**Kick-off: air-driven rotary actuator module for rented handling cells**

Our customer rents out robot and gantry cells. It needs a pneumatic module that turns a gripper between two end positions. Units change hands every few weeks, get knocked and washed down, and are reset by fitters who haven't seen them before. Wear must be repairable in the customer's workshop, and no end-stop setting may damage the unit.

Volume is 1,500 a year. Works cost should stay under €350.

**Performance**
- Swing of 180° in 0.3 s (600°/s mean), each end adjustable by ±3° and repeating within 0.1°.
- Torque of 3 N m at 6 bar and 4 N m at 8 bar.
- Payload of 2 kg near the axis, with up to 0.002 kg m² of inertia, stopped without a knock.
- At rest, 800 N along the axis in either direction, or 10 N m of tilt.
- Four separate air lines to the gripper, each for 8 bar, with no hoses round the turning joint.
- Sealed to IP67, mounted in any position.

**Size**
- No more than 155 mm long, 100 mm wide and 65 mm high, including the swept space and air fittings but not hoses.
- No more than 1.6 kg, since it rides on the wrist.

**Fixed interfaces**
- Machine side: two Ø10 mm centring sleeves, 4 mm deep in our part, over M6 screws 70 mm apart.
- Tool side: the same sleeves and screws 50 mm apart. Tool plates take air through four M3 ports on a 32 × 44 mm rectangle, and some tools use M5 hose fittings instead.
- Drive air: filtered, 6 bar nominal and 8 bar maximum, from an external valve through two 6 mm hoses. The gripper's air arrives at M5 threads.
- End sensing: the customer's 4 mm round magnetic switches, fitted from outside.

Processes and suppliers are open.

**Design reasoning**

**What the brief loads**

The rated torque must survive seal friction. The stop is the hardest event. At 8 bar the drive keeps pushing while the load arrives, perhaps at twice the mean speed: ½ × 0.002 × 21² = 0.44 J. The 800 N can push or pull, so both directions need a bearing path.

**1. Two racks on one pinion**

A vane could give the torque: 0.6 N/mm² × 25 mm × (25² − 10²)/2 = 3.9 N m. But its seals have corners, and shock absorbers would need levers outside. One rack would need a 28 mm piston and would push the pinion sideways.

Two Ø20 pistons on opposite sides give 2 × 188.5 N × 11 mm = 4.15 N m at 6 bar, and their side forces cancel. At each end one piston lands on its stop while the other keeps the teeth loaded, so backlash doesn't reach the tool.

**2. A small pitch radius**

Half a turn takes π × 11 = 34.6 mm of stroke. A 10 mm radius would save about 6 mm of length, but its 3.77 N m less 0.83 N m of friction leaves 2.94 N m at 6 bar, short of the 3 N m. A 12.5 mm radius would add 4.7 mm to both rack and travel, taking the unit from 148 to about 157 mm, over the limit.

The pinion has 22 teeth of module 1. The rack teeth, cut across a round piston, are 9.8 mm wide at their tips. While braking, one mesh carries about 330 N: 330/(9.8 × 1 × 0.32) = 105 MPa. Pinion and pistons are 16MnCr5, case-hardened for wear.

**3. Stopping the load inside the pistons**

A bought Ø10 × 36 absorber lies in each piston, so its body adds no length. Over 7.5 mm it takes at most 503 N × 7.5 mm + 0.44 J = 4.2 J, against 5 J rated. Its rod meets a stroke screw whose head rests on a lip in the stop sleeve, so the piston always lands at least 0.5 mm before the absorber bottoms. The screw can shorten braking by 2.1 mm; the mean force is then about 0.6 kN.

That force reaches the stop sleeve through six M2 screws. With 123 N of air pressure, each carries 120 N, or 58 MPa, on average; the absorber's peak force has to come from its maker.

**4. End stops a stranger can set**

Each stop is a steel sleeve in an M24 × 1 thread, turned by a 17 mm hexagon. One turn is 5.2°. Shoulders end the setting 0.7 mm inward and 0.6 mm outward. With backlash that gives about 3.3° and 3.4°.

A grub screw on each thread would mark it. Instead, one M5 screw drives a cone between two shells, which grip the rims of both sleeves. At 1.2 N m each shell presses with an estimated 740 N, which holds 740 × 0.12 × (13.5 + 12.5) mm = 2.3 N m.

**5. Four air lines through the axis**

Hoses are ruled out. A distributor round the pinion's lower end needs 14.5 mm for five seals, but only 7.4 mm lies below the lower bearing. Its seals would also run at 17 mm or more instead of 14 mm, with about 1.5 times the friction torque.

So a fixed stem rises through the hollow pinion into the output flange. Five O-rings separate four ring grooves. Each groove leads to an M5 side port and an M3 top port. Unused ports are plugged.

**6. Bearings for push, pull and tilt**

Two thin angular-contact bearings stand back to back. Their pressure centres are 40 mm apart, so 10 N m puts 250 N on each. The upper takes push and the lower takes pull, through a retaining ring. At rest they are taken to bear 4 kN of push and 3.5 kN of pull, to be confirmed with the maker. The pinion shoulder clears the lower bearing by 0.5 mm, so a shim alone removes the end play. Below the teeth the gear room steps in from 25 to 23 mm, which leaves the lower outer ring a ledge 1.8 mm thick; pull and tilt shear it with under 10 MPa.

The pull also passes two M3 flange screws. At 800 N plus tilt, each carries under 750 N, or 150 MPa.

**7. A housing that brings its air passages**

A die casting risks porosity in an 8 bar part and needs a costly tool for 1,500 a year. Solid bar would need 3.3 mm holes drilled 112 mm deep. A 6063 extrusion brings both galleries, the piston cores and four switch grooves, which serves the cost target.

The pistons run in screw-in sleeves, so a worn bore doesn't scrap the housing. The rear pair is bronze, so the magnet on the left piston can reach the switches. Two M5 one-way throttles take the 6 mm hoses. The only cables are those of the customer's switches.

**Making**

- Housing: extruded, sawn, milled, anodised.
- Output flange, adjuster cover, rear cover: 7075 bar, milled and anodised; the flange is hard anodised for its seals.
- Feed-through flange: 7075, turned, drilled, hard anodised.
- Pinion: turned, teeth shaped, hardened, ground.
- Pistons: turned, milled, toothed, hardened, ground.
- Guide sleeves: phosphor bronze, turned and fine-bored.
- Stop sleeves: 16MnCr5, turned, hardened between the threads, ground.
- Stop covers: free-cutting steel, turned, with a milled hexagon.
- Stroke screws and clamp cone: 42CrMo4, turned. Clamp shells: 42CrMo4, milled.
- Guide bands and caps: moulded in acetal and TPE.
- Bought: bearings, absorbers, magnets, seals, throttles, membrane vent, plugs and fasteners.

**Assembly and service**

1. Press the lower bearing into the housing; fit the outer seal and the housing's gallery and port plugs.
2. Screw in the guide sleeves, slide in the complete pistons, then screw in the stop sleeves.
3. Hold the pistons by their rear tangs with a gauge, one stroke apart. Slide in the pinion with its upper bearing.
4. Fit the shim and retaining ring from below, then the stem with its seals.
5. Remove the gauge. Fit the rear cover, the adjuster cover with its clamp, and the stop covers.
6. Fit the output flange and its port plugs, then the throttles and vent.
7. Set the ends and braking strokes under air, test for leaks, and snap on the caps.

Guide sleeves unscrew from the rear once the cover is off. To remove a piston, the pinion must come out first, so the unit has to leave the machine.

**Check against the brief**

- Swing of 180°: met. In 0.3 s: to be tested.
- Adjustment of ±3°: not yet shown. About 3.3° at the smaller end leaves 0.06 mm at the piston for tolerances, whose chain has to be worked out.
- Repeat within 0.1°: to be tested. It equals 0.019 mm at the piston.
- Torque of 3 N m at 6 bar: open until friction is measured. 4.15 N m less an estimated 0.87 N m of friction leaves 3.28 N m, only 9% over, with PTFE-coated turning seals and pneumatic grease.
- Torque of 4 N m at 8 bar: to be tested; 5.5 N m before friction.
- Payload and soft stop: 4.2 J against 5 J by calculation; to be tested.
- 800 N and 10 N m: to be tested, once the bearing ratings are confirmed.
- Four air lines without hoses round the joint: met in layout; leakage at 8 bar to be tested.
- IP67: to be tested.
- Any mounting position: to be tested; nothing relies on gravity.
- Wash-down: missed. Stop covers, stop sleeves, the pinion's rim, the clamp parts, the collar and cover screws and the gallery plugs are only blackened steel and would rust where water reaches them; they need stainless steel or zinc-nickel plating.
- Knocks: to be tested.
- Length: met, 147.8 mm with the stops out.
- Width: met as drawn, 89 mm from the flange's sweep to the throttles. The gripper's M5 fittings, not in the model yet, must stand no more than 26 mm off the housing.
- Height: met, 57 mm.
- Mass: met, 1.4 kg.
- Machine, tool, air and switch interfaces: met in size; the magnet's reach to the switches is to be tested.
- Workshop repair: met for the sleeves; pistons need the strip-down above. The ledge hides the lower bearing's outer ring, so it needs a puller.
- No damage from end-stop settings: shoulders limit both adjustments; to be tested under air. The adjuster cover's single M4 screw must be checked against a forced spanner.
- Cost: not costed; quotes at 1,500 a year must show it under €350. The extruded galleries and bought absorbers serve it.

Still open: only air pressure holds the end position, so the tool can turn if the supply fails. Before release, the operating instructions must warn of this, and call for pilot-operated check valves with hand vents in the drive hoses wherever a turning tool could hurt someone. The customer has yet to be asked. With the stops right out, a rear guide band keeps only about 0.8 mm of its 2 mm in the full bore; if tests show wear, it must sit further out. The wall between a switch groove and a sleeve mouth is also about 0.8 mm, and less at the entry chamfers. At 8 bar it bears about 13 MPa; if knocks dent it, the groove must move.

design.py (build123d, millimetres) builds the pieces and their assembly, and ends with product, the parts list, where each made piece names the folder of its shop programs. Its other words: bodies: what moves as one, the first standing still; joins: how the copies of a body hold; joints: a tree, each at 0 in the pose drawn; after: joints that move first; holds_by: the pair that keeps a setting, or hand, or load; flexible: thin and springy; stops: copies that meet at the end of a range; couples: gears, screws, belts and cables; followers: pushed along until they touch; order: each copy with the way it comes from, and how far; show: about six seconds of the product at work; stands: false if it is held, hung or bolted down; mounted: what a wall, door or bench holds; carries: the load of its use; yearly: how many are made in a year; spec: the ratings, loads, sizes and flows of such a product; drives: what moves each axis; tools: tool points with their payload; tolerances: datums, sizes and fits that matter, by piece. Part 1 of 2:

FILE: design.py
"""Pneumatic rotary actuator module: two rack pistons swing an output flange through 180 degrees."""

import math
from collections import namedtuple

from build123d import *


Tapped = namedtuple("Tapped", "d pitch thread depth")  # a tapped hole: size, pitch, depth of the thread and of its drilling
Drilled = namedtuple("Drilled", "d depth")
Seal = namedtuple("Seal", "bore cord")  # an O-ring
Screw = namedtuple("Screw", "d length head_d head_h key")
Bearing = namedtuple("Bearing", "bore d width inner_d outer_bore")  # and where its two rings' faces end

EDGE = 0.3  # broken edges
LEAD = 0.5  # lead-in of bores and spigots
RAMP, RAMP_ANGLE = 0.35, 30  # the lead-in where a seal is pushed home
RAMP_SLOPE = math.tan(math.radians(RAMP_ANGLE))
DRILL_POINT, JIG_POINT = 140, 118  # carbide drills in the machines, steel drills in a jig
SLIP = 0.04  # what a spigot is under its bore
SEAL_GROOVE_W, SEAL_GROOVE_H = 2, 1.2  # for a 1.5 cord at rest
SMALL_SEAL_H = 0.8  # for a 1 cord at rest

# Gearing
MODULE, TEETH, PRESSURE_ANGLE, BACKLASH = 1, 22, 20, 0.06
PITCH_R = MODULE * TEETH / 2
TIP_R, ROOT_R = PITCH_R + MODULE, PITCH_R - 1.25 * MODULE
RACK_PITCH = math.pi * MODULE
SWING = 180
RACK_PER_DEGREE = math.radians(PITCH_R)
STROKE = SWING * RACK_PER_DEGREE
STOP_IN, STOP_OUT = 0.7, 0.6  # each stop moves its end position by a good 3 degrees either way, backlash included, and then meets a shoulder

# Housing
HALF_LENGTH = 56.2
LEFT, RIGHT = -35, 36
HEIGHT = 42
AXIS_Z, BORE_X = 22, 18.5  # the two piston axes
SLOPE_X, SLOPE_FOOT, SLOPE_TOP = -26.5, 7.7, 20  # the grooved slopes, from the piston axes' height
CORNER_R, SLOPE_R = 1.5, 1
GROOVE_D, GROOVE_THROAT, GROOVE_SUNK, GROOVE_LIP_R = 4.2, 3.2, 2.2, 0.4  # C-slots for 4 mm magnetic switches
GROOVE_PLACES = (6.2, 12.2)  # down each slope
CORE_D = 20.5  # the bores between the sleeves
SEAT_D, SEAT_END = 25, 26  # sleeve seats; lengths along the bores count from the swivel axis
MOUTH_D, MOUTH_END = SEAT_D + 2 * RAMP, 46  # the seats' wider mouths let the inner seals pass the crescents untouched
SLEEVE_THREAD = Tapped(24, 1, HALF_LENGTH - 11.2, HALF_LENGTH - 8.6)
GEAR_ROOM_D, HEAD_ROOM_D = 25, 35.7
GEAR_ROOM_DOWN, BEARING_LEDGE_D = 7.8, 23  # so far below the piston axes the room steps in, and leaves the lower bearing its shoulder
OUTER_SEAL, OUTER_GROOVE_D, OUTER_SEAL_Z = Seal(35, 1.5), 37.7, 40.1  # runs on the pinion's head, squeezed by a tenth
BASE_D, BASE_T, BASE_SUNK = 48, 4.6, 0.1  # recess for the feed-through flange, which stays clear of the mounting face
BASE_SEAL, BASE_SEAL_W = Seal(28.5, 1), 1.5
BASE_SCREWS, BASE_TAPPED = [(-20.2, 0), (20.2, 0)], Tapped(3, 0.5, 5.4, 6.2)
CENTRING = Drilled(10, 4)  # H7 seats for 10 mm centring sleeves
MOUNTS, MOUNT_TAPPED = [(0, -35), (0, 35)], Tapped(6, 1, 14, 16)
CLAMP_UP = 7.5  # the clamp screw, above the piston axes
CLAMP_TAPPED = Tapped(5, 0.8, 10.8, 12.4)
COVER_SCREW_UP, COVER_TAPPED = -7.5, Tapped(4, 0.7, 8.8, 10.2)
REAR_SCREWS_UP, REAR_TAPPED = (-5.5, 5.5), Tapped(4, 0.7, 8.1, 9.5)

# Output bearings: two angular-contact ball bearings, back to back, with their pressure centres 40 apart
# At rest the upper one bears a push of 4 kN and the lower one a pull of 3.5 kN; the flange is rated 800 N, and its 10 N m of tilt put 250 N across each
UPPER_BEARING, UPPER_SHOULDER = Bearing(25.4, 34.924, 4.762, 28.8, 31.6), 11.8  # shoulders count from the piston axes' height
LOWER_BEARING, LOWER_SHOULDER = Bearing(17, 26, 5, 20.2, 22.8), 9.6  # 71803
UPPER_FACE, LOWER_FACE = UPPER_SHOULDER + UPPER_BEARING.width, LOWER_SHOULDER + LOWER_BEARING.width
UPPER_SEAT_D, UPPER_JOURNAL_D = UPPER_BEARING.d + 0.02, UPPER_BEARING.bore + 0.01  # H7 and k5: pressed on the pinion, it slides into the housing
LOWER_SEAT_D, LOWER_JOURNAL_D = LOWER_BEARING.d - 0.02, LOWER_BEARING.bore - 0.01  # N7 and g5: pressed into the housing, the pinion slides into it
UPPER_RELIEF = Drilled(UPPER_BEARING.outer_bore, 0.5)  # under its inner ring
BEARING_GAP, CAGE_SUNK = 0.4, 0.6  # between the rings, and from their faces to the cage

# Drive air. A: lower gallery, right rear and left front chambers. B: upper gallery, left rear and right front chambers.
PORT = Tapped(5, 0.8, 4.7, 6.2)  # M5 air port
UPPER_GALLERY = (29.5, 37.3)
LOWER_GALLERY, GALLERY_D = (28, 3.2), 3.3  # both galleries come with the extrusion
GALLERY_TAPPED = Tapped(4, 0.7, 5.4, 6.6)  # for the plugs of the lower gallery
AIR_Y, AIR_LOW_Z = 47.7, 5.5  # cross drillings and drive ports
PORT_A, CROSSING_A = PORT._replace(depth=13), PORT._replace(depth=49)
PORT_B, CROSSING_B = PORT._replace(depth=9), Drilled(3.5, 48)
CRESCENT_D, CRESCENT_W, CRESCENT_OFFSET = 20, 3, 8.5  # open each bore into its drilling
CRESCENTS = [(-1, -1, -72), (1, -1, 54), (-1, 1, 61), (1, 1, -75)]  # side, end, direction from +x
VENT = PORT._replace(depth=8)  # lets what seeps past the seals out of the gear room

# Air feed-through, four channels
FEED_Z, FEED_D, FEED_RISER = 7.6, 3.2, Drilled(2.5, 3)  # side drillings and their risers from the recess
FEED_POINTS = [(18, 6), (-6, 18), (6, -18), (18, -6)]  # where each channel passes from housing to flange
FEED_OVERRUN = 0.5  # a side drilling passes the middle of its riser
FEED_SEAL, FEED_SEAT_D = Seal(3, 1), 5
STEM_BORE, STEM_D, STEM_TOP = 14, 13.7, 56.7
STEM_NECK_D, STEM_NECK_Z = 13.4, 40
CENTRE_BORE = 5
CHANNEL_R, CHANNEL_ANGLES = 4.3, (112.5, 157.5, 292.5, 337.5)
CHANNEL_D = 1.9
PLUG_PIN_D, PLUG_PIN_L = 2, 2  # bonded, so that they don't strain the stem's thin walls
PLUG_SEAT = Drilled(PLUG_PIN_D + 0.05, PLUG_PIN_L)
STEM_SEAL, STEM_GROOVE_D, STEM_GROOVE_W = Seal(12, 1), 12.35, 1.3  # squeezed by a sixth, which is more than the flange runs off the stem
STEM_SEAL_TOP, STEM_SEAL_PITCH = 55.5, 3.3
STEM_SEAL_Z = [STEM_SEAL_TOP - k * STEM_SEAL_PITCH for k in range(5)]
CHANNEL_Z = [z - STEM_SEAL_PITCH / 2 for z in STEM_SEAL_Z[:4]]
OUTLET = Drilled(1.4, 2.6)  # from each channel to its ring groove
BASE_WAY_D, BASE_WAY_Z, BASE_WAY_R, BASE_MOUTH = 1.8, 2.7, 4.6, 2.3  # cross drillings in the feed-through flange
BASE_RISER = Drilled(2.5, 2.2)
BASE_COUNTERBORE = Drilled(6, 3.1)

# Output flange; its heights count from its underside
FLANGE_D, FLANGE_W, FLANGE_T, FLANGE_GAP = 75, 45, 14.5, 0.5
FLANGE_Z = HEIGHT + FLANGE_GAP
PILOT_D, PILOT_H = 20, 3  # its spigot in the pinion's head
FLANGE_MOUTH = 0.7  # chamfer round the stem
TOOL_SEATS, TOOL_TAPPED, TOOL_COUNTERSINK = [(0, -25), (0, 25)], Tapped(6, 1, FLANGE_T, FLANGE_T), 0.5
FLANGE_SCREWS, FLANGE_COUNTERBORE, M3_CLEAR = [(0, -14.5), (0, 14.5)], Drilled(6, 3.7), 3.4
DOWEL_X, DOWEL_D, DOWEL_L, DOWEL_PROUD = 14.3, 3, 8, 2.3
DOWEL_HOLE = Drilled(DOWEL_D - 0.02, 6.3)  # reamed
QUADRANTS = [(1, 1), (-1, 1), (-1, -1), (1, -1)]  # one for each channel
RISER_XY, WAY_X, TOP_PORT_Y = 8, 16, 22
PLUG_BALL, BALL_SEAT = 2.5, Drilled(2.45, 2)  # steel balls in reamed seats close the risers
RISER_D, RISER_OVERRUN = 2.3, 0.2
WAY_Z, SIDE_WAY_D = FLANGE_T / 2, 2.5
END_MOUTH_D, END_MOUTH_Y = 5.5, 31
END_TAPPED = Tapped(4, 0.7, 5.1, END_MOUTH_Y - RISER_XY)
TOP_PORT = Tapped(3, 0.5, 4, WAY_Z)  # M3 ports for hose-free connection
CAM_HOLES, CAM_TAPPED = [(-9, -29.5), (9, -29.5)], Tapped(3, 0.5, 6, 7.5)  # for a switch cam
PIN_HOLES, PIN_HOLE = [(9, -23), (-9, 23)], Drilled(2.5, 5)
RING_GROOVE_D, RING_GROOVE_W, RING_RAMP = 16.4, 1.3, 0.2  # with a ramp at both edges, for the seals to pass
POCKET_D, POCKET_OFFSET = 13, 4.8  # crescents from the ring grooves to the risers

# Pinion, in one piece with the head that carries the output flange
FACE_WIDTH, PINION_SHOULDER_D = 13, 21.5
PINION_END, PINION_TOP = -17.1, FLANGE_Z - AXIS_Z  # from the middle of the teeth
PINION_PLAY = 0.5  # its shoulder stays clear of the lower bearing, so that the shim alone sets the pair
PINION_BORE = 14.4  # the rotary seals pass it untouched
PINION_NECK_D, PINION_NECK_R = 19.3, 1  # run-out for the shaper cutter
ABUTMENT_D, ABUTMENT_H = 28.6, 0.3  # touches the upper bearing's inner ring only
PINION_HEAD_D, PINION_HEAD_T = OUTER_SEAL.bore, PINION_TOP - UPPER_FACE - ABUTMENT_H
PILOT_SEAT = Drilled(PILOT_D, PILOT_H + 0.2)  # H7
JOINT_SEAL, JOINT_GROOVE_D = Seal(20.5, 1), 23  # round the flange's spigot
HEAD_TAPPED = Tapped(3, 0.5, PINION_TOP - UPPER_FACE, PINION_TOP - UPPER_FACE)
DOWEL_SLOT_W, DOWEL_SLOT_L, DOWEL_SLOT_H = DOWEL_D + 0.02, 3.8, 2.5  # radial, so that the dowel only clocks the flange; in line with a tooth
BEARING_SHIM_D, BEARING_SHIM_T = 20, 0.3  # chosen at assembly, to take out the end play; it touches the inner ring only
SHAFT_CLIP_T, SHAFT_CLIP_GROOVE, SHAFT_CLIP_SLOT = 1, 16.2, 1.1  # DIN 471, 17 x 1
SHAFT_CLIP_LUG, SHAFT_CLIP_B, SHAFT_CLIP_HOLE, SHAFT_CLIP_WIDE, SHAFT_CLIP_GAP = 3.8, 2.3, 1.7, 3.4, 3.3

# Rack pistons; lengths count from the middle of the rack
PISTON_BORE, PISTON_D = 20, 19.6
RACK_GAPS, RACK_FLAT_END = 16, 26.6
RACK_LINE = BORE_X - PITCH_R  # the pitch line, from the piston's axis
BAND_AT, BAND_W, BAND_D, BAND_GROOVE_D, BAND_GAP, BAND_PLAY = 27.3, 2.2, 19.9, 17.5, 1.5, 0.2
PISTON_SEAL_AT, PISTON_GROOVE_D, PISTON_GROOVE_W = 30.2, 14, 2.5  # for a pneumatic lip seal 20 x 14 x 2.25
LIP_SEAL_H, LIP_HEEL, LIP_T, LIP_PRESS = 2.25, 1, 0.7, 0.2
PISTON_END, NOSE_D, NOSE_END, NOSE_FLAT = 33.5, 18, 36.1, 6.3  # the flat lets air behind the stop face
FRONT_SHIFT = 0.8  # band and seal lie further out at the front, so that the band stays in its stop sleeve with both stops set wide
NOSE_START = PISTON_END + FRONT_SHIFT
MAGNET_D, MAGNET_BORE, MAGNET_T, MAGNET_STUB_D = 12, 6, 3, 5.9
TANG_L, TANG_FLAT = 2, 1  # a flat in line with the rack, by which a gauge holds the piston while the pinion goes in
ABSORBER_D, ABSORBER_L, ABSORBER_STROKE, ABSORBER_RESERVE, ABSORBER_FRONT = 10, 36, 8, 0.5, 34
ROD_D, ROD_L, ROD_HEAD_D, ROD_HEAD_L, ROD_PROUD = 3, 24, 6, 3, 2  # the rod's tip stands proud of the nose on the stop
ABSORBER_TUBE_D = ABSORBER_D - 0.1  # tube and shims are d11 in their pocket
SHIM_BORE, SHIM_T, SHIMS = 5, 0.5, 2  # DIN 988
POCKET_FLOOR = ABSORBER_FRONT - ABSORBER_L - SHIMS * SHIM_T
BORE_CLIP_T, BORE_CLIP_GROOVE, BORE_CLIP_SLOT = 1, 10.4, 1.1  # DIN 472, 10 x 1
BORE_CLIP_LUG, BORE_CLIP_B, BORE_CLIP_HOLE, BORE_CLIP_GAP = 3.2, 1.4, 1.2, 2.9

# Guide and stop sleeves; lengths count from the swivel axis
SLEEVE_START, SLEEVE_NOSE_D, SLEEVE_THREAD_START, SLEEVE_THREAD_END, SLEEVE_RELIEF_D = 10, 21.6, 13, 23.5, 22.6
SLEEVE_D, SLEEVE_MOUTH_D = SEAT_D - SLIP, MOUTH_D - SLIP
SLEEVE_SEAL, SLEEVE_SEAL_AT, SLEEVE_GROOVE_D = Seal(22, 1.5), 41.2, SEAT_D - 2 * SEAL_GROOVE_H
MOUTH_SEAL, MOUTH_SEAL_AT, MOUTH_GROOVE_D = Seal(23, 1.5), 52.7, MOUTH_D - 2 * SEAL_GROOVE_H
WAIST_D, WAIST_START, WAIST_END = 23, 44.7, 52.1  # the air runs round the waist
GUIDE_END, GUIDE_SLOT_W, GUIDE_SLOT_H, GUIDE_SLOTS = 52.1, 4, 1.5, 4  # spanner slots, which also let the air in
STOP_SHOULDER = SEAT_END + STOP_IN
STOP_NOSE_EDGE = 0.2  # clears the pinion's teeth with the stop screwed in
STOP_FACE, STOP_BORE = STROKE / 2 + NOSE_END, 14
STOP_LIP_D, STOP_LIP_END = 12, STOP_FACE + ROD_PROUD  # the stroke screw lands on it before the absorber can bottom
STOP_RELIEF_D, STOP_RELIEF_AT = 20.5, 50.8
AIR_HOLE_D, AIR_HOLE_AT, AIR_HOLES = 1.3, 51.4, 4
HEAD_D, HEAD_START, HEAD_SHOULDER = 27, 57, 60.9  # the clamp shell bears on it, and the adjuster cover keeps it in
HEAD_NECK_D, HEAD_END = 25.2, 63.5

# Stop covers; lengths count from the sleeve's head
COLLAR_D, COLLAR_T, NECK_D, HEX_AF, HEX_START, HEX_END = 26.5, 4.5, 16, 17, 7, 13
HEX_BLANK_D, HEX_CHAMFER = 19.4, 0.4
COLLAR_SCREW_R, COLLAR_SCREWS, COLLAR_COUNTERBORE, M2_CLEAR = 10.6, 6, Drilled(4, 2.1), 2.2
COLLAR_TAPPED = Tapped(2, 0.4, 4.3, 5.2)
SPIGOT_L, SPIGOT_SEAL, SPIGOT_SEAL_AT = 4.5, Seal(11, 1.5), -3.2
BEAD_D, BEAD_NECK_D, BEAD_NECK_L, BEAD_END = 14.4, 13.7, 1, 15  # holds the cap
ANVIL_BORE, ANVIL_BORE_END = 8, 7.5

# Stroke screws and their lock nuts; lengths count from the anvil face
STROKE_THREAD_D, STROKE_THREAD_PITCH = 6, 0.75
ANVIL_HEAD_D, ANVIL_HEAD_T = 13.6, 1.5  # ends the setting both ways
ANVIL_L, ANVIL_SEAL, ANVIL_SEAL_AT = 11.5, Seal(5, 1.5), 5.5
STROKE_RELIEF_D, STROKE_THREAD_START, STROKE_SCREW_L, STROKE_KEY, STROKE_KEY_DEPTH = 4.9, 13.5, 26.7, 3, 3
STROKE_KEY_PILOT = Drilled(3.05, STROKE_KEY_DEPTH + 1)
STROKE_SETTING = HEAD_END - SPIGOT_L - STOP_LIP_END - ANVIL_HEAD_T  # by which the braking stroke can be shortened
NUT_AF, NUT_T = 10, 3

# Caps
CAP_D, CAP_END_D, CAP_L, CAP_R, CAP_WALL = 17, 15.2, 9.5, 1.4, 1.2
CAP_LIP_D, CAP_LIP_LEAD, CAP_LIP_L, CAP_ROOM_D = 13.8, 0.5, 0.6, 14.5  # a soft lip with ramps on both sides: on and off with about 20 N

# Adjuster cover and rear cover
COVER_R, COVER_T, COVER_HOLE_D = 14.5, 6.5, 25.4
COVER_BORE = Drilled(HEAD_D + 0.2, HEAD_SHOULDER + STOP_OUT - HALF_LENGTH)  # its floor is the stops' outer limit
COVER_COUNTERBORE, M4_CLEAR = Drilled(7.5, 4.2), 4.5
REAR_R, REAR_T, REAR_CHAMFER, REAR_SPIGOT_L, REAR_SEAL_AT = 13.5, 5, 3, 3.9, 1.2
REAR_RECESS = Drilled(18, 4.6)  # room for the magnets and tangs

# Clamp: the screw drives a cone between two shells, and these bear on the rims of both stop sleeves wherever they are set
# Tightened to 1.2 N m it presses each shell with 740 N, or 40 MPa, which holds a stop against 2.3 N m; heights count from the housing's face
CLAMP_REACH, CLAMP_ANGLE = math.hypot(BORE_X, CLAMP_UP), math.degrees(math.atan2(CLAMP_UP, BORE_X))
SHELL_ANGLES = (180 + CLAMP_ANGLE, -CLAMP_ANGLE)  # from the screw to the left and the right stop
SHELL_W, SHELL_H, SHELL_START, SHELL_PLAY = 5.8, 4, 2.2, 0.2
CONE_D, CONE_TIP_D, CONE_BORE, CONE_ANGLE, CONE_TOP = 8.5, 6.2, 5.3, 30, 6.8
CONE_SLOPE = math.tan(math.radians(CONE_ANGLE))
CONE_TIP = SHELL_H - (CONE_D - CONE_TIP_D) / 2 / CONE_SLOPE
CONE_SLOT_L, CONE_SLOT_W = 9, 8.55  # the cone floats sideways, and so shares its force

# Bought parts
FLANGE_SCREW, COLLAR_SCREW, CLAMP_SCREW = Screw(3, 14, 5.5, 3, 2.5), Screw(2, 6, 3.8, 2, 1.5), Screw(5, 16, 8.5, 5, 4)
BASE_SCREW, COVER_SCREW, REAR_SCREW = Screw(3, 6, 5.5, 3, 2.5), Screw(4, 10, 7, 4, 3), Screw(4, 12, 8.96, 2.48, 2.5)
SMALL_PLUG, GALLERY_PLUG, PLUG_SUNK = Screw(3, 3, 0, 0, 1.5), Screw(4, 4, 0, 0, 2), 0.2
PORT_PLUG, PORT_SEAL_D, PORT_SEAL_T = Screw(5, 4.3, 7.5, 2.2, 2.5), 6.8, 0.8
VENT_AF, VENT_H, VENT_WAY, VENT_HOLE = 8, 3.5, 2, 0.8
THROTTLE_D, THROTTLE_H, THROTTLE_AXIS, THROTTLE_REACH, THROTTLE_WAY, HOSE_D = 9.6, 11, 5.5, 20, 2.5, 6
THROTTLES = [(AIR_LOW_Z, 150), (UPPER_GALLERY[1], 180)]  # height, and direction from +y: hose A clears the feed-through ports
LABEL_L, LABEL_W, LABEL_T = 39, 11, 0.2

UP = (Align.CENTER, Align.CENTER, Align.MIN)
DOWN = (Align.CENTER, Align.CENTER, Align.MAX)


def polar(r, angle):
    return r * math.cos(math.radians(angle)), r * math.sin(math.radians(angle))


def facing(at, outward):
    """A place on a face, with z pointing out of it."""
    return Location(Plane(at, z_dir=outward))


def half_section(points):
    """The sketch of a turned shape, from its (diameter, z) corners."""
    with BuildSketch(Plane.XZ) as section:
        Polygon(*[(d / 2, z) for d, z in points], align=None)
    return section.sketch


def groove(d, floor_d, start, width):
    """The four corners of a turned groove."""
    return [(d, start), (floor_d, start), (floor_d, start + width), (d, start + width)]


def point_length(d, point=DRILL_POINT):
    return d / 2 / math.tan(math.radians(point / 2))


def hole(size, mouth=0, point=DRILL_POINT):
    """What a drill, and a tap after it, take out below z = 0."""
    drill = size.d - size.pitch if isinstance(size, Tapped) else size.d
    corners = [(0, 0), (size.d + 2 * mouth, 0)] + [(size.d, -mouth)] * bool(mouth)
    if isinstance(size, Tapped):
        corners += [(size.d, -size.thread), (drill, -size.thread)]
    if not isinstance(size, Tapped) or size.depth > size.thread:
        corners.append((drill, -size.depth))
    with BuildPart() as cutter:
        revolve(half_section(corners + [(0, -size.depth - point_length(drill, point))]), Axis.Z)
    return cutter.part


def seat(size, mouth=0, slope=1):
    """A flat-bottomed bore below z = 0, with a lead-in."""
    with BuildPart() as cutter:
        Cylinder(size.d / 2, size.depth, align=DOWN)
        if mouth:
            Cone(size.d / 2, size.d / 2 + mouth, mouth / slope, align=DOWN)
    return cutter.part


def ring_groove(seal, width, depth):
    """A face groove for an O-ring, below z = 0."""
    middle = seal.bore + seal.cord
    with BuildPart() as cutter:
        revolve(half_section([(middle - width, 0), (middle + width, 0), (middle + width, -depth), (middle - width, -depth)]), Axis.Z)
    return cutter.part


def housing_section():
    """The extruded section, with x across and y up."""
    with BuildSketch() as section:
        Polygon((SLOPE_X, 0), (RIGHT, 0), (RIGHT, HEIGHT), (SLOPE_X, HEIGHT), (LEFT, AXIS_Z + SLOPE_FOOT),
                (LEFT, AXIS_Z - SLOPE_FOOT), (SLOPE_X, AXIS_Z - SLOPE_TOP), align=None)
        corners = section.vertices().group_by(Axis.X)
        fillet(corners[2], CORNER_R)
        fillet(corners[0] + corners[1], SLOPE_R)
        slope = math.degrees(math.atan2(SLOPE_TOP - SLOPE_FOOT, SLOPE_X - LEFT))
        smooth = section.vertices()
        for way in (1, -1):
            with Locations(Location((SLOPE_X, AXIS_Z + way * SLOPE_TOP), way * slope)):
                with Locations(*[(-along, -way * GROOVE_SUNK) for along in GROOVE_PLACES]):
                    Circle(GROOVE_D / 2, mode=Mode.SUBTRACT)
                with Locations(*[(-along, 0) for along in GROOVE_PLACES]):
                    Rectangle(GROOVE_THROAT, 2 * GROOVE_SUNK, mode=Mode.SUBTRACT)
        lips = [v for v in section.vertices() if min(v.distance_to(old) for old in smooth) > 0.01
                and any(e.geom_type == GeomType.LINE and e.distance_to(v) < 0.001 for e in section.edges())]
        fillet(lips, GROOVE_LIP_R)
    return section.sketch


HOUSING_VOIDS = [((-BORE_X, AXIS_Z), CORE_D), ((BORE_X, AXIS_Z), CORE_D), (UPPER_GALLERY, GALLERY_D), (LOWER_GALLERY, GALLERY_D)]


def make_housing():
    with BuildPart() as housing:
        extrude(Plane.XZ * housing_section(), amount=HALF_LENGTH, both=True)
        ends = housing.faces().sort_by(Axis.Y)
        chamfer(ends[0].edges() + ends[-1].edges(), EDGE)
        for (x, z), d in HOUSING_VOIDS:
            with Locations(facing((x, 0, z), (0, 1, 0))):
                Cylinder(d / 2, 2 * HALF_LENGTH, mode=Mode.SUBTRACT)

        # Sleeve seats and gallery plugs in both ends
        for end in (-1, 1):
            with Locations(*[facing((x, end * HALF_LENGTH, AXIS_Z), (0, end, 0)) for x in (-BORE_X, BORE_X)]):
                add(seat(Drilled(MOUTH_D, HALF_LENGTH - MOUTH_END), RAMP, RAMP_SLOPE), mode=Mode.SUBTRACT)
                with Locations((0, 0, MOUTH_END - HALF_LENGTH)):
                    add(seat(Drilled(SEAT_D, MOUTH_END - SEAT_END), RAMP, RAMP_SLOPE), mode=Mode.SUBTRACT)
                Hole(SLEEVE_THREAD.d / 2, SLEEVE_THREAD.thread)
                Hole((SLEEVE_THREAD.d - SLEEVE_THREAD.pitch) / 2, SLEEVE_THREAD.depth)
            for (x, z), tapped in ((UPPER_GALLERY, PORT), (LOWER_GALLERY, GALLERY_TAPPED)):
                with Locations(facing((x, end * HALF_LENGTH, z), (0, end, 0))):
                    add(hole(tapped), mode=Mode.SUBTRACT)
        with Locations(facing((0, -HALF_LENGTH, AXIS_Z + CLAMP_UP), (0, -1, 0))):
            add(hole(CLAMP_TAPPED), mode=Mode.SUBTRACT)
        with Locations(facing((0, -HALF_LENGTH, AXIS_Z + COVER_SCREW_UP), (0, -1, 0))):
            add(hole(COVER_TAPPED), mode=Mode.SUBTRACT)
        with Locations(*[facing((0, HALF_LENGTH, AXIS_Z + up), (0, 1, 0)) for up in REAR_SCREWS_UP]):
            add(hole(REAR_TAPPED), mode=Mode.SUBTRACT)

        # Pinion bore, from the top
        with Locations((0, 0, HEIGHT)):
            Hole(GEAR_ROOM_D / 2, HEIGHT - AXIS_Z + GEAR_ROOM_DOWN)
            Hole(BEARING_LEDGE_D / 2, HEIGHT)
            add(seat(Drilled(HEAD_ROOM_D, HEIGHT - AXIS_Z - UPPER_FACE), EDGE), mode=Mode.SUBTRACT)
        with Locations((0, 0, OUTER_SEAL_Z)):
            Cylinder(OUTER_GROOVE_D / 2, SEAL_GROOVE_W, mode=Mode.SUBTRACT)
        with Locations((0, 0, AXIS_Z + UPPER_FACE)):
            add(seat(Drilled(UPPER_SEAT_D, UPPER_BEARING.width), RAMP, RAMP_SLOPE), mode=Mode.SUBTRACT)
        with Locations((0, 0, AXIS_Z + UPPER_SHOULDER)):
            add(seat(UPPER_RELIEF), mode=Mode.SUBTRACT)

        # Underside
        below = (0, 0, -1)
        with Locations(facing((0, 0, 0), below)):
            add(seat(Drilled(BASE_D, BASE_T), EDGE), mode=Mode.SUBTRACT)
        with Locations(facing((0, 0, BASE_T), below)):
            add(seat(Drilled(LOWER_SEAT_D, AXIS_Z - LOWER_SHOULDER - BASE_T), EDGE), mode=Mode.SUBTRACT)
            add(ring_groove(BASE_SEAL, BASE_SEAL_W, SMALL_SEAL_H), mode=Mode.SUBTRACT)
        with Locations(*[facing((x, y, BASE_T), below) for x, y in FEED_POINTS]):
            add(seat(Drilled(FEED_SEAT_D, SMALL_SEAL_H)), mode=Mode.SUBTRACT)
            add(hole(FEED_RISER), mode=Mode.SUBTRACT)
        with Locations(*[facing((x, y, BASE_T), below) for x, y in BASE_SCREWS]):
            add(hole(BASE_TAPPED), mode=Mode.SUBTRACT)
        with Locations(*[facing((x, y, 0), below) for x, y in MOUNTS]):
            add(seat(CENTRING, EDGE), mode=Mode.SUBTRACT)
            add(hole(MOUNT_TAPPED), mode=Mode.SUBTRACT)

        # Port side
        side = (1, 0, 0)
        for x, y in FEED_POINTS:
            with Locations(facing((RIGHT, y, FEED_Z), side)):
                add(hole(PORT), mode=Mode.SUBTRACT)
                add(hole(Drilled(FEED_D, RIGHT - x + FEED_OVERRUN)), mode=Mode.SUBTRACT)
        with Locations(facing((RIGHT, AIR_Y, AIR_LOW_Z), side)):
            add(hole(PORT_A), mode=Mode.SUBTRACT)
        with Locations(facing((RIGHT, -AIR_Y, AIR_LOW_Z), side)):
            add(hole(CROSSING_A), mode=Mode.SUBTRACT)
        with Locations(facing((RIGHT, AIR_Y, UPPER_GALLERY[1]), side)):
            add(hole(PORT_B), mode=Mode.SUBTRACT)
            add(hole(CROSSING_B), mode=Mode.SUBTRACT)
        with Locations(facing((RIGHT, 0, AXIS_Z), side)):
            add(hole(VENT), mode=Mode.SUBTRACT)
        for hand, end, angle in CRESCENTS:
            across, up = polar(CRESCENT_OFFSET, angle)
            with Locations(facing((hand * BORE_X + across, end * AIR_Y, AXIS_Z + up), (0, 1, 0))):
                Cylinder(CRESCENT_D / 2, CRESCENT_W, mode=Mode.SUBTRACT)
    return housing.part


def riser_depth(channel_z):
    """A riser in the output flange reaches its crescent and its side drilling."""
    return FLANGE_T - min(channel_z - FLANGE_Z, WAY_Z) + RISER_OVERRUN


def air_groove(z):
    """The six corners of a channel's ring groove, with its two ramps."""
    half, mouth = RING_GROOVE_W / 2, RING_GROOVE_W / 2 + RING_RAMP / RAMP_SLOPE
    return [(STEM_BORE, z - mouth), *groove(STEM_BORE + 2 * RING_RAMP, RING_GROOVE_D, z - half, RING_GROOVE_W), (STEM_BORE, z + mouth)]


FLANGE_BORE = [(STEM_BORE + 2 * RAMP, -PILOT_H), (STEM_BORE, RAMP / RAMP_SLOPE - PILOT_H),
               *[corner for z in reversed(CHANNEL_Z) for corner in air_groove(z - FLANGE_Z)],
               (STEM_BORE, FLANGE_T - FLANGE_MOUTH), (STEM_BORE + 2 * FLANGE_MOUTH, FLANGE_T)]


def make_output_flange():
    with BuildPart() as flange:
        with BuildSketch():
            Circle(FLANGE_D / 2)
            Rectangle(FLANGE_W, FLANGE_D + 1, mode=Mode.INTERSECT)
        extrude(amount=FLANGE_T)
        chamfer(flange.edges().group_by(Axis.Z)[0] + flange.edges().group_by(Axis.Z)[-1], EDGE)

        # Spigot, the bore round the stem with its ring grooves, and the dowel's hole
        Cylinder((PILOT_D - SLIP) / 2, PILOT_H, align=DOWN)
        chamfer(flange.edges().sort_by(Axis.Z)[0], EDGE)
        revolve(half_section(FLANGE_BORE + [(0, FLANGE_T), (0, -PILOT_H)]), Axis.Z, mode=Mode.SUBTRACT)
        with Locations(facing((DOWEL_X, 0, 0), (0, 0, -1))):
            add(hole(DOWEL_HOLE, EDGE), mode=Mode.SUBTRACT)

        # Tool face
        with Locations((0, 0, FLANGE_T)):
            with Locations(*TOOL_SEATS):
                add(seat(CENTRING, EDGE), mode=Mode.SUBTRACT)
                with Locations((0, 0, -CENTRING.depth)):
                    add(seat(Drilled(TOOL_TAPPED.d, FLANGE_T), TOOL_COUNTERSINK), mode=Mode.SUBTRACT)
            with Locations(*FLANGE_SCREWS):
                add(seat(FLANGE_COUNTERBORE), mode=Mode.SUBTRACT)
                Hole(M3_CLEAR / 2, FLANGE_T)
            with Locations(*CAM_HOLES):
                add(hole(CAM_TAPPED, EDGE), mode=Mode.SUBTRACT)
            with Locations(*PIN_HOLES):
                add(hole(PIN_HOLE), mode=Mode.SUBTRACT)

        # Each channel: crescent, riser, side port, lengthwise drilling, top port
        for (sx, sy), z in zip(QUADRANTS, CHANNEL_Z):
            with Locations((*polar(POCKET_OFFSET, math.degrees(math.atan2(sy, sx))), z - FLANGE_Z)):
                Cylinder(POCKET_D / 2, RING_GROOVE_W, mode=Mode.SUBTRACT)
            with Locations((sx * RISER_XY, sy * RISER_XY, FLANGE_T)):
                add(hole(Drilled(RISER_D, riser_depth(z))), mode=Mode.SUBTRACT)
                add(seat(BALL_SEAT), mode=Mode.SUBTRACT)
            with Locations(facing((sx * FLANGE_W / 2, sy * RISER_XY, WAY_Z), (sx, 0, 0))):
                add(hole(PORT), mode=Mode.SUBTRACT)
                add(hole(Drilled(SIDE_WAY_D, FLANGE_W / 2 - RISER_XY)), mode=Mode.SUBTRACT)
            with Locations(facing((sx * WAY_X, sy * END_MOUTH_Y, WAY_Z), (0, sy, 0))):
                Cylinder(END_MOUTH_D / 2, FLANGE_D / 2 - END_MOUTH_Y, align=UP, mode=Mode.SUBTRACT)
                add(hole(END_TAPPED), mode=Mode.SUBTRACT)
            with Locations((sx * WAY_X, sy * TOP_PORT_Y, FLANGE_T)):
                add(hole(TOP_PORT, EDGE), mode=Mode.SUBTRACT)
    return flange.part


def base_ways():
    """Each cross drilling of the feed-through flange: its mouth on the rim, the way out, and its length."""
    for angle, point in zip(CHANNEL_ANGLES, FEED_POINTS):
        start = Vector(polar(BASE_WAY_R, angle))
        out = (Vector(point) - start).normalized()
        length = math.sqrt(start.dot(out) ** 2 + ((BASE_D - SLIP) / 2) ** 2 - BASE_WAY_R**2) - start.dot(out)
        yield start + out * length + Vector(0, 0, BASE_WAY_Z), out, length


STEM_OUTLINE = [(BASE_D - SLIP - 2 * EDGE, BASE_SUNK), (BASE_D - SLIP, BASE_SUNK + EDGE), (BASE_D - SLIP, BASE_T - EDGE), (BASE_D - SLIP - 2 * EDGE, BASE_T),
                (STEM_NECK_D, BASE_T), (STEM_NECK_D, STEM_NECK_Z), (STEM_D, STEM_NECK_Z + LEAD),
                *[corner for z in reversed(STEM_SEAL_Z) for corner in groove(STEM_D, STEM_GROOVE_D, z - STEM_GROOVE_W / 2, STEM_GROOVE_W)],
                (STEM_D, STEM_TOP - EDGE), (STEM_D - 2 * EDGE, STEM_TOP)]


def make_feed_through_flange():
    with BuildPart() as feed:
        revolve(half_section(STEM_OUTLINE + [(CENTRE_BORE + 2 * EDGE, STEM_TOP), (CENTRE_BORE, STEM_TOP - EDGE), (CENTRE_BORE, BASE_SUNK)]), Axis.Z)
        for angle, z in zip(CHANNEL_ANGLES, CHANNEL_Z):
            with Locations(polar(CHANNEL_R, angle)):
                Cylinder(CHANNEL_D / 2, STEM_TOP, align=UP, mode=Mode.SUBTRACT)
            with Locations((*polar(CHANNEL_R, angle), STEM_TOP), facing((*polar(CHANNEL_R, angle), BASE_SUNK), (0, 0, -1))):
                add(hole(PLUG_SEAT), mode=Mode.SUBTRACT)
            with Locations(facing((*polar(STEM_D / 2, angle), z), (*polar(1, angle), 0))):
                add(hole(OUTLET, point=JIG_POINT), mode=Mode.SUBTRACT)
        for mouth, out, length in base_ways():
            with Locations(facing(mouth + out, out)):
                add(hole(Drilled(PLUG_SEAT.d, BASE_MOUTH + 1), point=JIG_POINT), mode=Mode.SUBTRACT)
                add(hole(Drilled(BASE_WAY_D, length + 1), point=JIG_POINT), mode=Mode.SUBTRACT)
        with Locations(*[(x, y, BASE_T) for x, y in FEED_POINTS]):
            add(hole(BASE_RISER, point=JIG_POINT), mode=Mode.SUBTRACT)
        with Locations(*[facing((x, y, BASE_SUNK), (0, 0, -1)) for x, y in BASE_SCREWS]):
            add(seat(BASE_COUNTERBORE), mode=Mode.SUBTRACT)
            Hole(M3_CLEAR / 2, BASE_T)
    return feed.part


def tooth_gap():
    """The involute gap between two teeth of the pinion, along +x."""
    base = PITCH_R * math.cos(math.radians(PRESSURE_ANGLE))
    involute = lambda r: math.degrees(math.tan(math.acos(base / r)) - math.acos(base / r))
    half = lambda r: math.degrees((RACK_PITCH / 2 + BACKLASH) / 2 / PITCH_R) + involute(r) - involute(PITCH_R)
    radii = [base + (TIP_R + 0.2 - base) * (k / 5) ** 1.5 for k in range(6)]
    with BuildSketch() as gap:
        with BuildLine():
            for way in (1, -1):
                Line(polar(ROOT_R, way * half(base)), polar(base, way * half(base)))
                Spline(*[polar(r, way * half(r)) for r in radii])
            ThreePointArc(polar(ROOT_R, half(base)), (ROOT_R, 0), polar(ROOT_R, -half(base)))
            Line(polar(radii[-1], half(radii[-1])), polar(radii[-1], -half(radii[-1])))
        make_face()
    return gap.sketch


SHAFT_CLIP_AT = -LOWER_FACE - BEARING_SHIM_T - SHAFT_CLIP_T
TOOTH_TAPER = TIP_R - PINION_SHOULDER_D / 2  # leads the teeth into the racks
TEETH_END = FACE_WIDTH / 2 + PINION_NECK_R
PINION_OUTLINE = [(LOWER_JOURNAL_D - 2 * EDGE, PINION_END), (LOWER_JOURNAL_D, PINION_END + EDGE),
                  *groove(LOWER_JOURNAL_D, SHAFT_CLIP_GROOVE, SHAFT_CLIP_AT, SHAFT_CLIP_SLOT),
                  (LOWER_JOURNAL_D, PINION_PLAY - LOWER_SHOULDER), (PINION_SHOULDER_D, PINION_PLAY - LOWER_SHOULDER),
                  (PINION_SHOULDER_D, -FACE_WIDTH / 2 - TOOTH_TAPER), (2 * TIP_R, -FACE_WIDTH / 2), (2 * TIP_R, FACE_WIDTH / 2),
                  (PINION_NECK_D, FACE_WIDTH / 2), (PINION_NECK_D, UPPER_SHOULDER),
                  (UPPER_JOURNAL_D - 2 * EDGE, UPPER_SHOULDER), (UPPER_JOURNAL_D, UPPER_SHOULDER + EDGE), (UPPER_JOURNAL_D, UPPER_FACE),
                  (ABUTMENT_D, UPPER_FACE), (ABUTMENT_D, PINION_TOP - PINION_HEAD_T),
                  (PINION_HEAD_D - 2 * RAMP, PINION_TOP - PINION_HEAD_T), (PINION_HEAD_D, PINION_TOP - PINION_HEAD_T + RAMP / RAMP_SLOPE),
                  (PINION_HEAD_D, PINION_TOP - EDGE), (PINION_HEAD_D - 2 * EDGE, PINION_TOP)]
JOINT_FLOOR, PILOT_FLOOR = PINION_TOP - SMALL_SEAL_H, PINION_TOP - PILOT_SEAT.depth
PINION_RECESS = [(JOINT_GROOVE_D, PINION_TOP), (JOINT_GROOVE_D, JOINT_FLOOR), (PILOT_SEAT.d + 2 * EDGE, JOINT_FLOOR), (PILOT_SEAT.d, JOINT_FLOOR - EDGE),
                 (PILOT_SEAT.d, PILOT_FLOOR), (PINION_BORE + 2 * EDGE, PILOT_FLOOR), (PINION_BORE, PILOT_FLOOR - EDGE)]
PINION_MOUTH = [(PINION_BORE, PINION_END + EDGE), (PINION_BORE + 2 * EDGE, PINION_END)]


def make_pinion():
    with BuildPart() as pinion:
        revolve(half_section(PINION_OUTLINE + PINION_RECESS + PINION_MOUTH), Axis.Z)
        fillet(pinion.edges().filter_by(GeomType.CIRCLE).filter_by(lambda e: abs(2 * e.radius - PINION_NECK_D) < 0.01), PINION_NECK_R)
        gap = tooth_gap()
        with BuildSketch(Plane.XY.offset(-LOWER_SHOULDER)):
            with PolarLocations(0, TEETH, start_angle=180 / TEETH):
                add(gap)
        extrude(amount=LOWER_SHOULDER + TEETH_END, mode=Mode.SUBTRACT)
        with Locations(*[(x, y, PINION_TOP) for x, y in FLANGE_SCREWS]):
            Cylinder(HEAD_TAPPED.d / 2, HEAD_TAPPED.depth, align=DOWN, mode=Mode.SUBTRACT)
        with BuildSketch(Plane.XY.offset(PINION_TOP)):
            with Locations((DOWEL_X, 0)):
                SlotOverall(DOWEL_SLOT_L, DOWEL_SLOT_W)
        extrude(amount=-DOWEL_SLOT_H, mode=Mode.SUBTRACT)
    return pinion.part


PISTON_GROOVES = [*groove(PISTON_D, BAND_GROOVE_D, BAND_AT, BAND_W), *groove(PISTON_D, PISTON_GROOVE_D, PISTON_SEAL_AT, PISTON_GROOVE_W),
                  (PISTON_D, PISTON_END - EDGE), (PISTON_D - 2 * EDGE, PISTON_END)]
MAGNET_AT = -PISTON_END - MAGNET_T
STUB_END = MAGNET_AT - TANG_L
PISTON_OUTLINE = [(MAGNET_STUB_D - 2 * EDGE, STUB_END), (MAGNET_STUB_D, STUB_END + EDGE), (MAGNET_STUB_D, -PISTON_END),
                  *[(d, -z) for d, z in reversed(PISTON_GROOVES)], *[(d, z + FRONT_SHIFT) for d, z in PISTON_GROOVES],
                  (NOSE_D, NOSE_START), (NOSE_D, NOSE_END - EDGE), (NOSE_D - 2 * EDGE, NOSE_END)]


def make_rack_piston():
    """Along z, with the absorber's pocket toward +z and the teeth toward +x."""
    with BuildPart() as piston:
        pocket = [(ABSORBER_D + 2 * EDGE, NOSE_END), (ABSORBER_D, NOSE_END - EDGE), *reversed(groove(ABSORBER_D, BORE_CLIP_GROOVE, ABSORBER_FRONT, BORE_CLIP_SLOT)),
                  (ABSORBER_D, POCKET_FLOOR), (0, POCKET_FLOOR), (0, STUB_END)]
        revolve(half_section(PISTON_OUTLINE + pocket), Axis.Z)
        tip, root = RACK_LINE + MODULE, RACK_LINE - 1.25 * MODULE
        half = lambda x: RACK_PITCH / 4 + BACKLASH / 2 + (x - RACK_LINE) * math.tan(math.radians(PRESSURE_ANGLE))
        with BuildSketch(Plane.XZ):
            with Locations((tip, 0)):
                Rectangle(PISTON_D, 2 * RACK_FLAT_END, align=(Align.MIN, Align.CENTER))
            with GridLocations(0, RACK_PITCH, 1, RACK_GAPS):
                Polygon((root, -half(root)), (tip, -half(tip)), (tip, half(tip)), (root, half(root)), align=None)
            with Locations((NOSE_FLAT, NOSE_START)):
                Rectangle(PISTON_D, PISTON_D, align=Align.MIN)
            with Locations((TANG_FLAT, MAGNET_AT)):
                Rectangle(PISTON_D, PISTON_D, align=(Align.MIN, Align.MAX))
        extrude(amount=PISTON_D, both=True, mode=Mode.SUBTRACT)
    return piston.part


def make_guide_band():
    with BuildPart() as band:
        with BuildSketch():
            Circle(BAND_D / 2)
            Circle(BAND_GROOVE_D / 2, mode=Mode.SUBTRACT)
            Rectangle(BAND_D, BAND_GAP, align=(Align.MIN, Align.CENTER), mode=Mode.SUBTRACT)
        extrude(amount=BAND_W - BAND_PLAY)
    return band.part


def sleeve_outline(shoulder):
    """What both kinds of sleeve share, from the inner end to the waist."""
    return [(SLEEVE_NOSE_D, SLEEVE_START), (SLEEVE_NOSE_D, SLEEVE_THREAD_START), (SLEEVE_RELIEF_D, SLEEVE_THREAD_START),
            (SLEEVE_THREAD.d, SLEEVE_THREAD_START + 0.7), (SLEEVE_THREAD.d, SLEEVE_THREAD_END),
            (SLEEVE_RELIEF_D, SLEEVE_THREAD_END), (SLEEVE_RELIEF_D, shoulder), (SLEEVE_D, shoulder),
            *groove(SLEEVE_D, SLEEVE_GROOVE_D, SLEEVE_SEAL_AT, SEAL_GROOVE_W), (SLEEVE_D, WAIST_START), (WAIST_D, WAIST_START)]


SLEEVE_MOUTH = [(PISTON_BORE, SLEEVE_START + 0.7), (PISTON_BORE + 0.8, SLEEVE_START)]  # 30 degrees, for the piston seal
GUIDE_OUTLINE = sleeve_outline(SEAT_END) + [(WAIST_D, GUIDE_END)]
STOP_OUTLINE = [
    (SLEEVE_NOSE_D - 2 * STOP_NOSE_EDGE, SLEEVE_START), (SLEEVE_NOSE_D, SLEEVE_START + STOP_NOSE_EDGE), *sleeve_outline(STOP_SHOULDER)[1:],
    (WAIST_D, WAIST_END), (SLEEVE_MOUTH_D, WAIST_END), *groove(SLEEVE_MOUTH_D, MOUTH_GROOVE_D, MOUTH_SEAL_AT, SEAL_GROOVE_W),
    (SLEEVE_MOUTH_D, HEAD_START), (HEAD_D, HEAD_START), (HEAD_D, HEAD_SHOULDER - EDGE), (HEAD_D - 2 * EDGE, HEAD_SHOULDER),
    (HEAD_NECK_D, HEAD_SHOULDER), (HEAD_NECK_D, HEAD_END - EDGE), (HEAD_NECK_D - 2 * EDGE, HEAD_END)]
STOP_MOUTH = [(STOP_BORE + 2 * RAMP, HEAD_END), (STOP_BORE, HEAD_END - RAMP / RAMP_SLOPE), (STOP_BORE, STOP_LIP_END)]
STOP_LIP = [(STOP_LIP_D, STOP_LIP_END), (STOP_LIP_D, STOP_FACE + (STOP_BORE - STOP_LIP_D) / 2), (STOP_BORE, STOP_FACE)]


def make_guide_sleeve():
    with BuildPart() as sleeve:
        revolve(half_section(GUIDE_OUTLINE + [(PISTON_BORE, GUIDE_END)] + SLEEVE_MOUTH), Axis.Z)
        with Locations((0, 0, GUIDE_END)):
            with PolarLocations(PISTON_BORE / 2, GUIDE_SLOTS):
                Box(SEAT_D - WAIST_D + GUIDE_SLOT_W, GUIDE_SLOT_W, GUIDE_SLOT_H, align=DOWN, mode=Mode.SUBTRACT)
    return sleeve.part


def make_stop_sleeve():
    with BuildPart() as sleeve:
        relief = [(STOP_RELIEF_D, STOP_FACE), (STOP_RELIEF_D, STOP_RELIEF_AT), (PISTON_BORE, STOP_RELIEF_AT)]
        revolve(half_section(STOP_OUTLINE + STOP_MOUTH + STOP_LIP + relief + SLEEVE_MOUTH), Axis.Z)
        for k in range(AIR_HOLES):
            with Locations(facing((0, 0, AIR_HOLE_AT), (*polar(1, k * 360 / AIR_HOLES), 0))):
                Cylinder(AIR_HOLE_D / 2, SEAT_D / 2, align=UP, mode=Mode.SUBTRACT)
        with Locations((0, 0, HEAD_END)):
            with PolarLocations(COLLAR_SCREW_R, COLLAR_SCREWS):
                add(hole(COLLAR_TAPPED), mode=Mode.SUBTRACT)
    return sleeve.part


SPIGOT_D = STOP_BORE - SLIP
STOP_COVER_OUTLINE = [
    (SPIGOT_D - 2 * LEAD, -SPIGOT_L), (SPIGOT_D, LEAD - SPIGOT_L), *groove(SPIGOT_D, STOP_BORE - 2 * SEAL_GROOVE_H, SPIGOT_SEAL_AT, SEAL_GROOVE_W),
    (SPIGOT_D, 0), (COLLAR_D - 2 * EDGE, 0), (COLLAR_D, EDGE), (COLLAR_D, COLLAR_T - EDGE), (COLLAR_D - 2 * EDGE, COLLAR_T),
    (NECK_D, COLLAR_T), (NECK_D, HEX_START), (HEX_BLANK_D, HEX_START), (HEX_BLANK_D, HEX_END - HEX_CHAMFER), (HEX_AF, HEX_END),
    (BEAD_NECK_D, HEX_END), (BEAD_NECK_D, HEX_END + BEAD_NECK_L), (BEAD_D, HEX_END + BEAD_NECK_L), (BEAD_D, BEAD_END - 0.7), (BEAD_NECK_D - 0.1, BEAD_END)]


def make_stop_cover():
    with BuildPart() as cover:
        bore = [(STROKE_THREAD_D, BEAD_END), (STROKE_THREAD_D, ANVIL_BORE_END), (ANVIL_BORE, ANVIL_BORE_END),
                (ANVIL_BORE, LEAD - SPIGOT_L), (ANVIL_BORE + 2 * LEAD, -SPIGOT_L)]
        revolve(half_section(STOP_COVER_OUTLINE + bore), Axis.Z)
        with BuildSketch(Plane.XY.offset(HEX_START)):
            Circle(COLLAR_D / 2)
            RegularPolygon(HEX_AF / 2, 6, major_radius=False, rotation=30, mode=Mode.SUBTRACT)
        extrude(amount=HEX_END - HEX_START, mode=Mode.SUBTRACT)
        with Locations((0, 0, COLLAR_T)):
            with PolarLocations(COLLAR_SCREW_R, COLLAR_SCREWS):
                add(seat(COLLAR_COUNTERBORE), mode=Mode.SUBTRACT)
                Cylinder(M2_CLEAR / 2, COLLAR_T, align=DOWN, mode=Mode.SUBTRACT)
    return cover.part


ANVIL_D = ANVIL_BORE - SLIP
STROKE_SCREW_OUTLINE = [
    (ANVIL_HEAD_D - 2 * EDGE, 0), (ANVIL_HEAD_D, EDGE), (ANVIL_HEAD_D, ANVIL_HEAD_T), (ANVIL_D, ANVIL_HEAD_T),
    *groove(ANVIL_D, ANVIL_BORE - 2 * SEAL_GROOVE_H, ANVIL_SEAL_AT, SEAL_GROOVE_W),
    (ANVIL_D, ANVIL_L - EDGE), (ANVIL_D - 2 * EDGE, ANVIL_L), (STROKE_RELIEF_D, ANVIL_L), (STROKE_RELIEF_D, STROKE_THREAD_START),
    (STROKE_THREAD_D, STROKE_THREAD_START), (STROKE_THREAD_D, STROKE_SCREW_L - LEAD), (STROKE_THREAD_D - 2 * LEAD, STROKE_SCREW_L)]


def make_stroke_screw():
    with BuildPart() as screw:
        revolve(half_section(STROKE_SCREW_OUTLINE + [(0, STROKE_SCREW_L), (0, 0)]), Axis.Z)
        with BuildSketch(Plane.XY.offset(STROKE_SCREW_L)):
            RegularPolygon(STROKE_KEY / 2, 6, major_radius=False)
        extrude(amount=-STROKE_KEY_DEPTH, mode=Mode.SUBTRACT)
        with Locations((0, 0, STROKE_SCREW_L)):
            add(hole(STROKE_KEY_PILOT), mode=Mode.SUBTRACT)
    return screw.part

def make_cap():
    with BuildPart() as cap:
        Cone(CAP_D / 2, CAP_END_D / 2, CAP_L, align=UP)
        fillet(cap.edges().filter_by(GeomType.CIRCLE).sort_by(Axis.Z)[-1], CAP_R)
        room = [(0, 0), (CAP_ROOM_D, 0), (CAP_LIP_D, CAP_LIP_LEAD), (CAP_LIP_D, CAP_LIP_L), (CAP_ROOM_D, BEAD_NECK_L), (CAP_ROOM_D, BEAD_END - HEX_END),
                (CAP_END_D - 2 * CAP_WALL + 0.2, CAP_L - CAP_WALL), (0, CAP_L - CAP_WALL)]
        revolve(half_section(room), Axis.Z, mode=Mode.SUBTRACT)
        fillet(cap.edges().filter_by(GeomType.CIRCLE).filter_by(lambda e: abs(e.center().Z - CAP_L + CAP_WALL) < 0.01), CAP_WALL / 2)
    return cap.part


def make_adjuster_cover():
    """On the housing's face at z = 0, with y up."""
    with BuildPart() as cover:
        with BuildSketch():
            SlotCenterToCenter(2 * BORE_X, 2 * COVER_R)
        extrude(amount=COVER_T)
        chamfer(cover.edges().group_by(Axis.Z)[-1], EDGE)
        with Locations((-BORE_X, 0), (BORE_X, 0)):
            Hole(COVER_HOLE_D / 2, COVER_T)
        with Locations(*[facing((x, 0, 0), (0, 0, -1)) for x in (-BORE_X, BORE_X)]):
            add(seat(COVER_BORE, EDGE), mode=Mode.SUBTRACT)
        with BuildSketch():
            with Locations((0, CLAMP_UP)):
                SlotOverall(CONE_SLOT_L, CONE_SLOT_W)
        extrude(amount=COVER_T, mode=Mode.SUBTRACT)
        with Locations(*[Location((0, CLAMP_UP, 0), angle) for angle in SHELL_ANGLES]):
            Box(CLAMP_REACH, SHELL_W + SHELL_PLAY, SHELL_H + SHELL_PLAY, align=(Align.MIN, Align.CENTER, Align.MIN), mode=Mode.SUBTRACT)
        with Locations((0, COVER_SCREW_UP, COVER_T)):
            add(seat(COVER_COUNTERBORE), mode=Mode.SUBTRACT)
            Hole(M4_CLEAR / 2, COVER_T)
    return cover.part


def make_clamp_shell():
    """On the housing's face at z = 0, with the clamp screw on the z axis and its stop sleeve toward +x."""
    with BuildPart() as shell:
        with BuildSketch():
            with Locations((SHELL_START, 0)):
                Rectangle(CLAMP_REACH / 2, SHELL_W, align=(Align.MIN, Align.CENTER))
            with Locations((CLAMP_REACH, 0)):
                Circle(HEAD_D / 2, mode=Mode.SUBTRACT)
        extrude(amount=SHELL_H)
        with Locations((0, 0, SHELL_H)):
            add(seat(Drilled(CONE_TIP_D, SHELL_H), (CONE_D - CONE_TIP_D) / 2, CONE_SLOPE), mode=Mode.SUBTRACT)
    return shell.part


CONE_OUTLINE = [(CONE_TIP_D, CONE_TIP), (CONE_D, SHELL_H), (CONE_D, CONE_TOP)]


def make_clamp_cone():
    with BuildPart() as cone:
        revolve(half_section(CONE_OUTLINE + [(CONE_BORE, CONE_TOP), (CONE_BORE, CONE_TIP)]), Axis.Z)
    return cone.part


def make_rear_cover():
    """On the housing's face at z = 0, with its two spigots toward -z."""
    with BuildPart() as cover:
        with BuildSketch():
            SlotCenterToCenter(2 * BORE_X, 2 * REAR_R)
        extrude(amount=REAR_T)
        chamfer(cover.edges().group_by(Axis.Z)[-1], REAR_CHAMFER)
        with Locations((-BORE_X, 0), (BORE_X, 0)):
            Cylinder(SLEEVE_MOUTH_D / 2, REAR_SPIGOT_L, align=DOWN)
        chamfer(cover.edges().group_by(Axis.Z)[0], EDGE)
        with Locations(*[facing((x, 0, -REAR_SPIGOT_L), (0, 0, -1)) for x in (-BORE_X, BORE_X)]):
            add(seat(REAR_RECESS), mode=Mode.SUBTRACT)
        with BuildSketch(Plane.XY.offset(-REAR_SEAL_AT)):
            with Locations((-BORE_X, 0), (BORE_X, 0)):
                Circle(REAR_R)
                Circle(MOUTH_GROOVE_D / 2, mode=Mode.SUBTRACT)
        extrude(amount=-SEAL_GROOVE_W, mode=Mode.SUBTRACT)
        with Locations(*[(0, up, REAR_T) for up in REAR_SCREWS_UP]):
            CounterSinkHole(M4_CLEAR / 2, REAR_SCREW.head_d / 2, REAR_T, 90)
    return cover.part


# Bought parts


def key_socket(screw, top, depth):
    with BuildPart() as socket:
        with BuildSketch(Plane.XY.offset(top)):
            RegularPolygon(screw.key / 2, 6, major_radius=False)
        extrude(amount=-depth)
    return socket.part


def shank(screw):
    tip = 0.12 * screw.d
    return [(0, -screw.length), (screw.d - 2 * tip, -screw.length), (screw.d, tip - screw.length)]


def make_cap_screw(screw):
    with BuildPart() as part:
        edge = 0.1 * screw.head_h
        head = [(screw.d, 0), (screw.head_d, 0), (screw.head_d, screw.head_h - edge), (screw.head_d - 2 * edge, screw.head_h), (0, screw.head_h)]
        revolve(half_section(shank(screw) + head), Axis.Z)
        add(key_socket(screw, screw.head_h, 0.55 * screw.head_h), mode=Mode.SUBTRACT)
    return part.part


def make_countersunk_screw(screw):
    with BuildPart() as part:
        revolve(half_section(shank(screw) + [(screw.d, -screw.head_h), (screw.head_d, 0), (0, 0)]), Axis.Z)
        add(key_socket(screw, 0, 0.7 * screw.head_h), mode=Mode.SUBTRACT)
    return part.part


def make_set_screw(screw):
    with BuildPart() as part:
        revolve(half_section(shank(screw) + [(screw.d, 0), (0, 0)]), Axis.Z)
        add(key_socket(screw, 0, 0.4 * screw.d), mode=Mode.SUBTRACT)
    return part.part


def make_port_plug():
    plug = PORT_PLUG
    with BuildPart() as part:
        head = [(plug.d, 0), (plug.head_d, 0), (plug.head_d, plug.head_h - EDGE), (plug.head_d - 2 * EDGE, plug.head_h), (0, plug.head_h)]
        revolve(half_section(shank(plug) + head), Axis.Z)
        add(key_socket(plug, plug.head_h, plug.key), mode=Mode.SUBTRACT)
    return part.part


def make_vent_plug():
    with BuildPart() as vent:
        revolve(half_section(shank(PORT_PLUG) + [(PORT_PLUG.d, 0), (0, 0)]), Axis.Z)
        with BuildSketch():
            RegularPolygon(VENT_AF / 2, 6, major_radius=False)
        extrude(amount=VENT_H)
        with Locations((0, 0, VENT_H / 2 + VENT_HOLE)):
            Cylinder(VENT_WAY / 2, PORT_PLUG.length + VENT_H, align=DOWN, mode=Mode.SUBTRACT)
        with Locations(facing((0, 0, VENT_H / 2), (0, 1, 0))):
            Cylinder(VENT_HOLE / 2, 2 * VENT_AF, mode=Mode.SUBTRACT)
    return vent.part
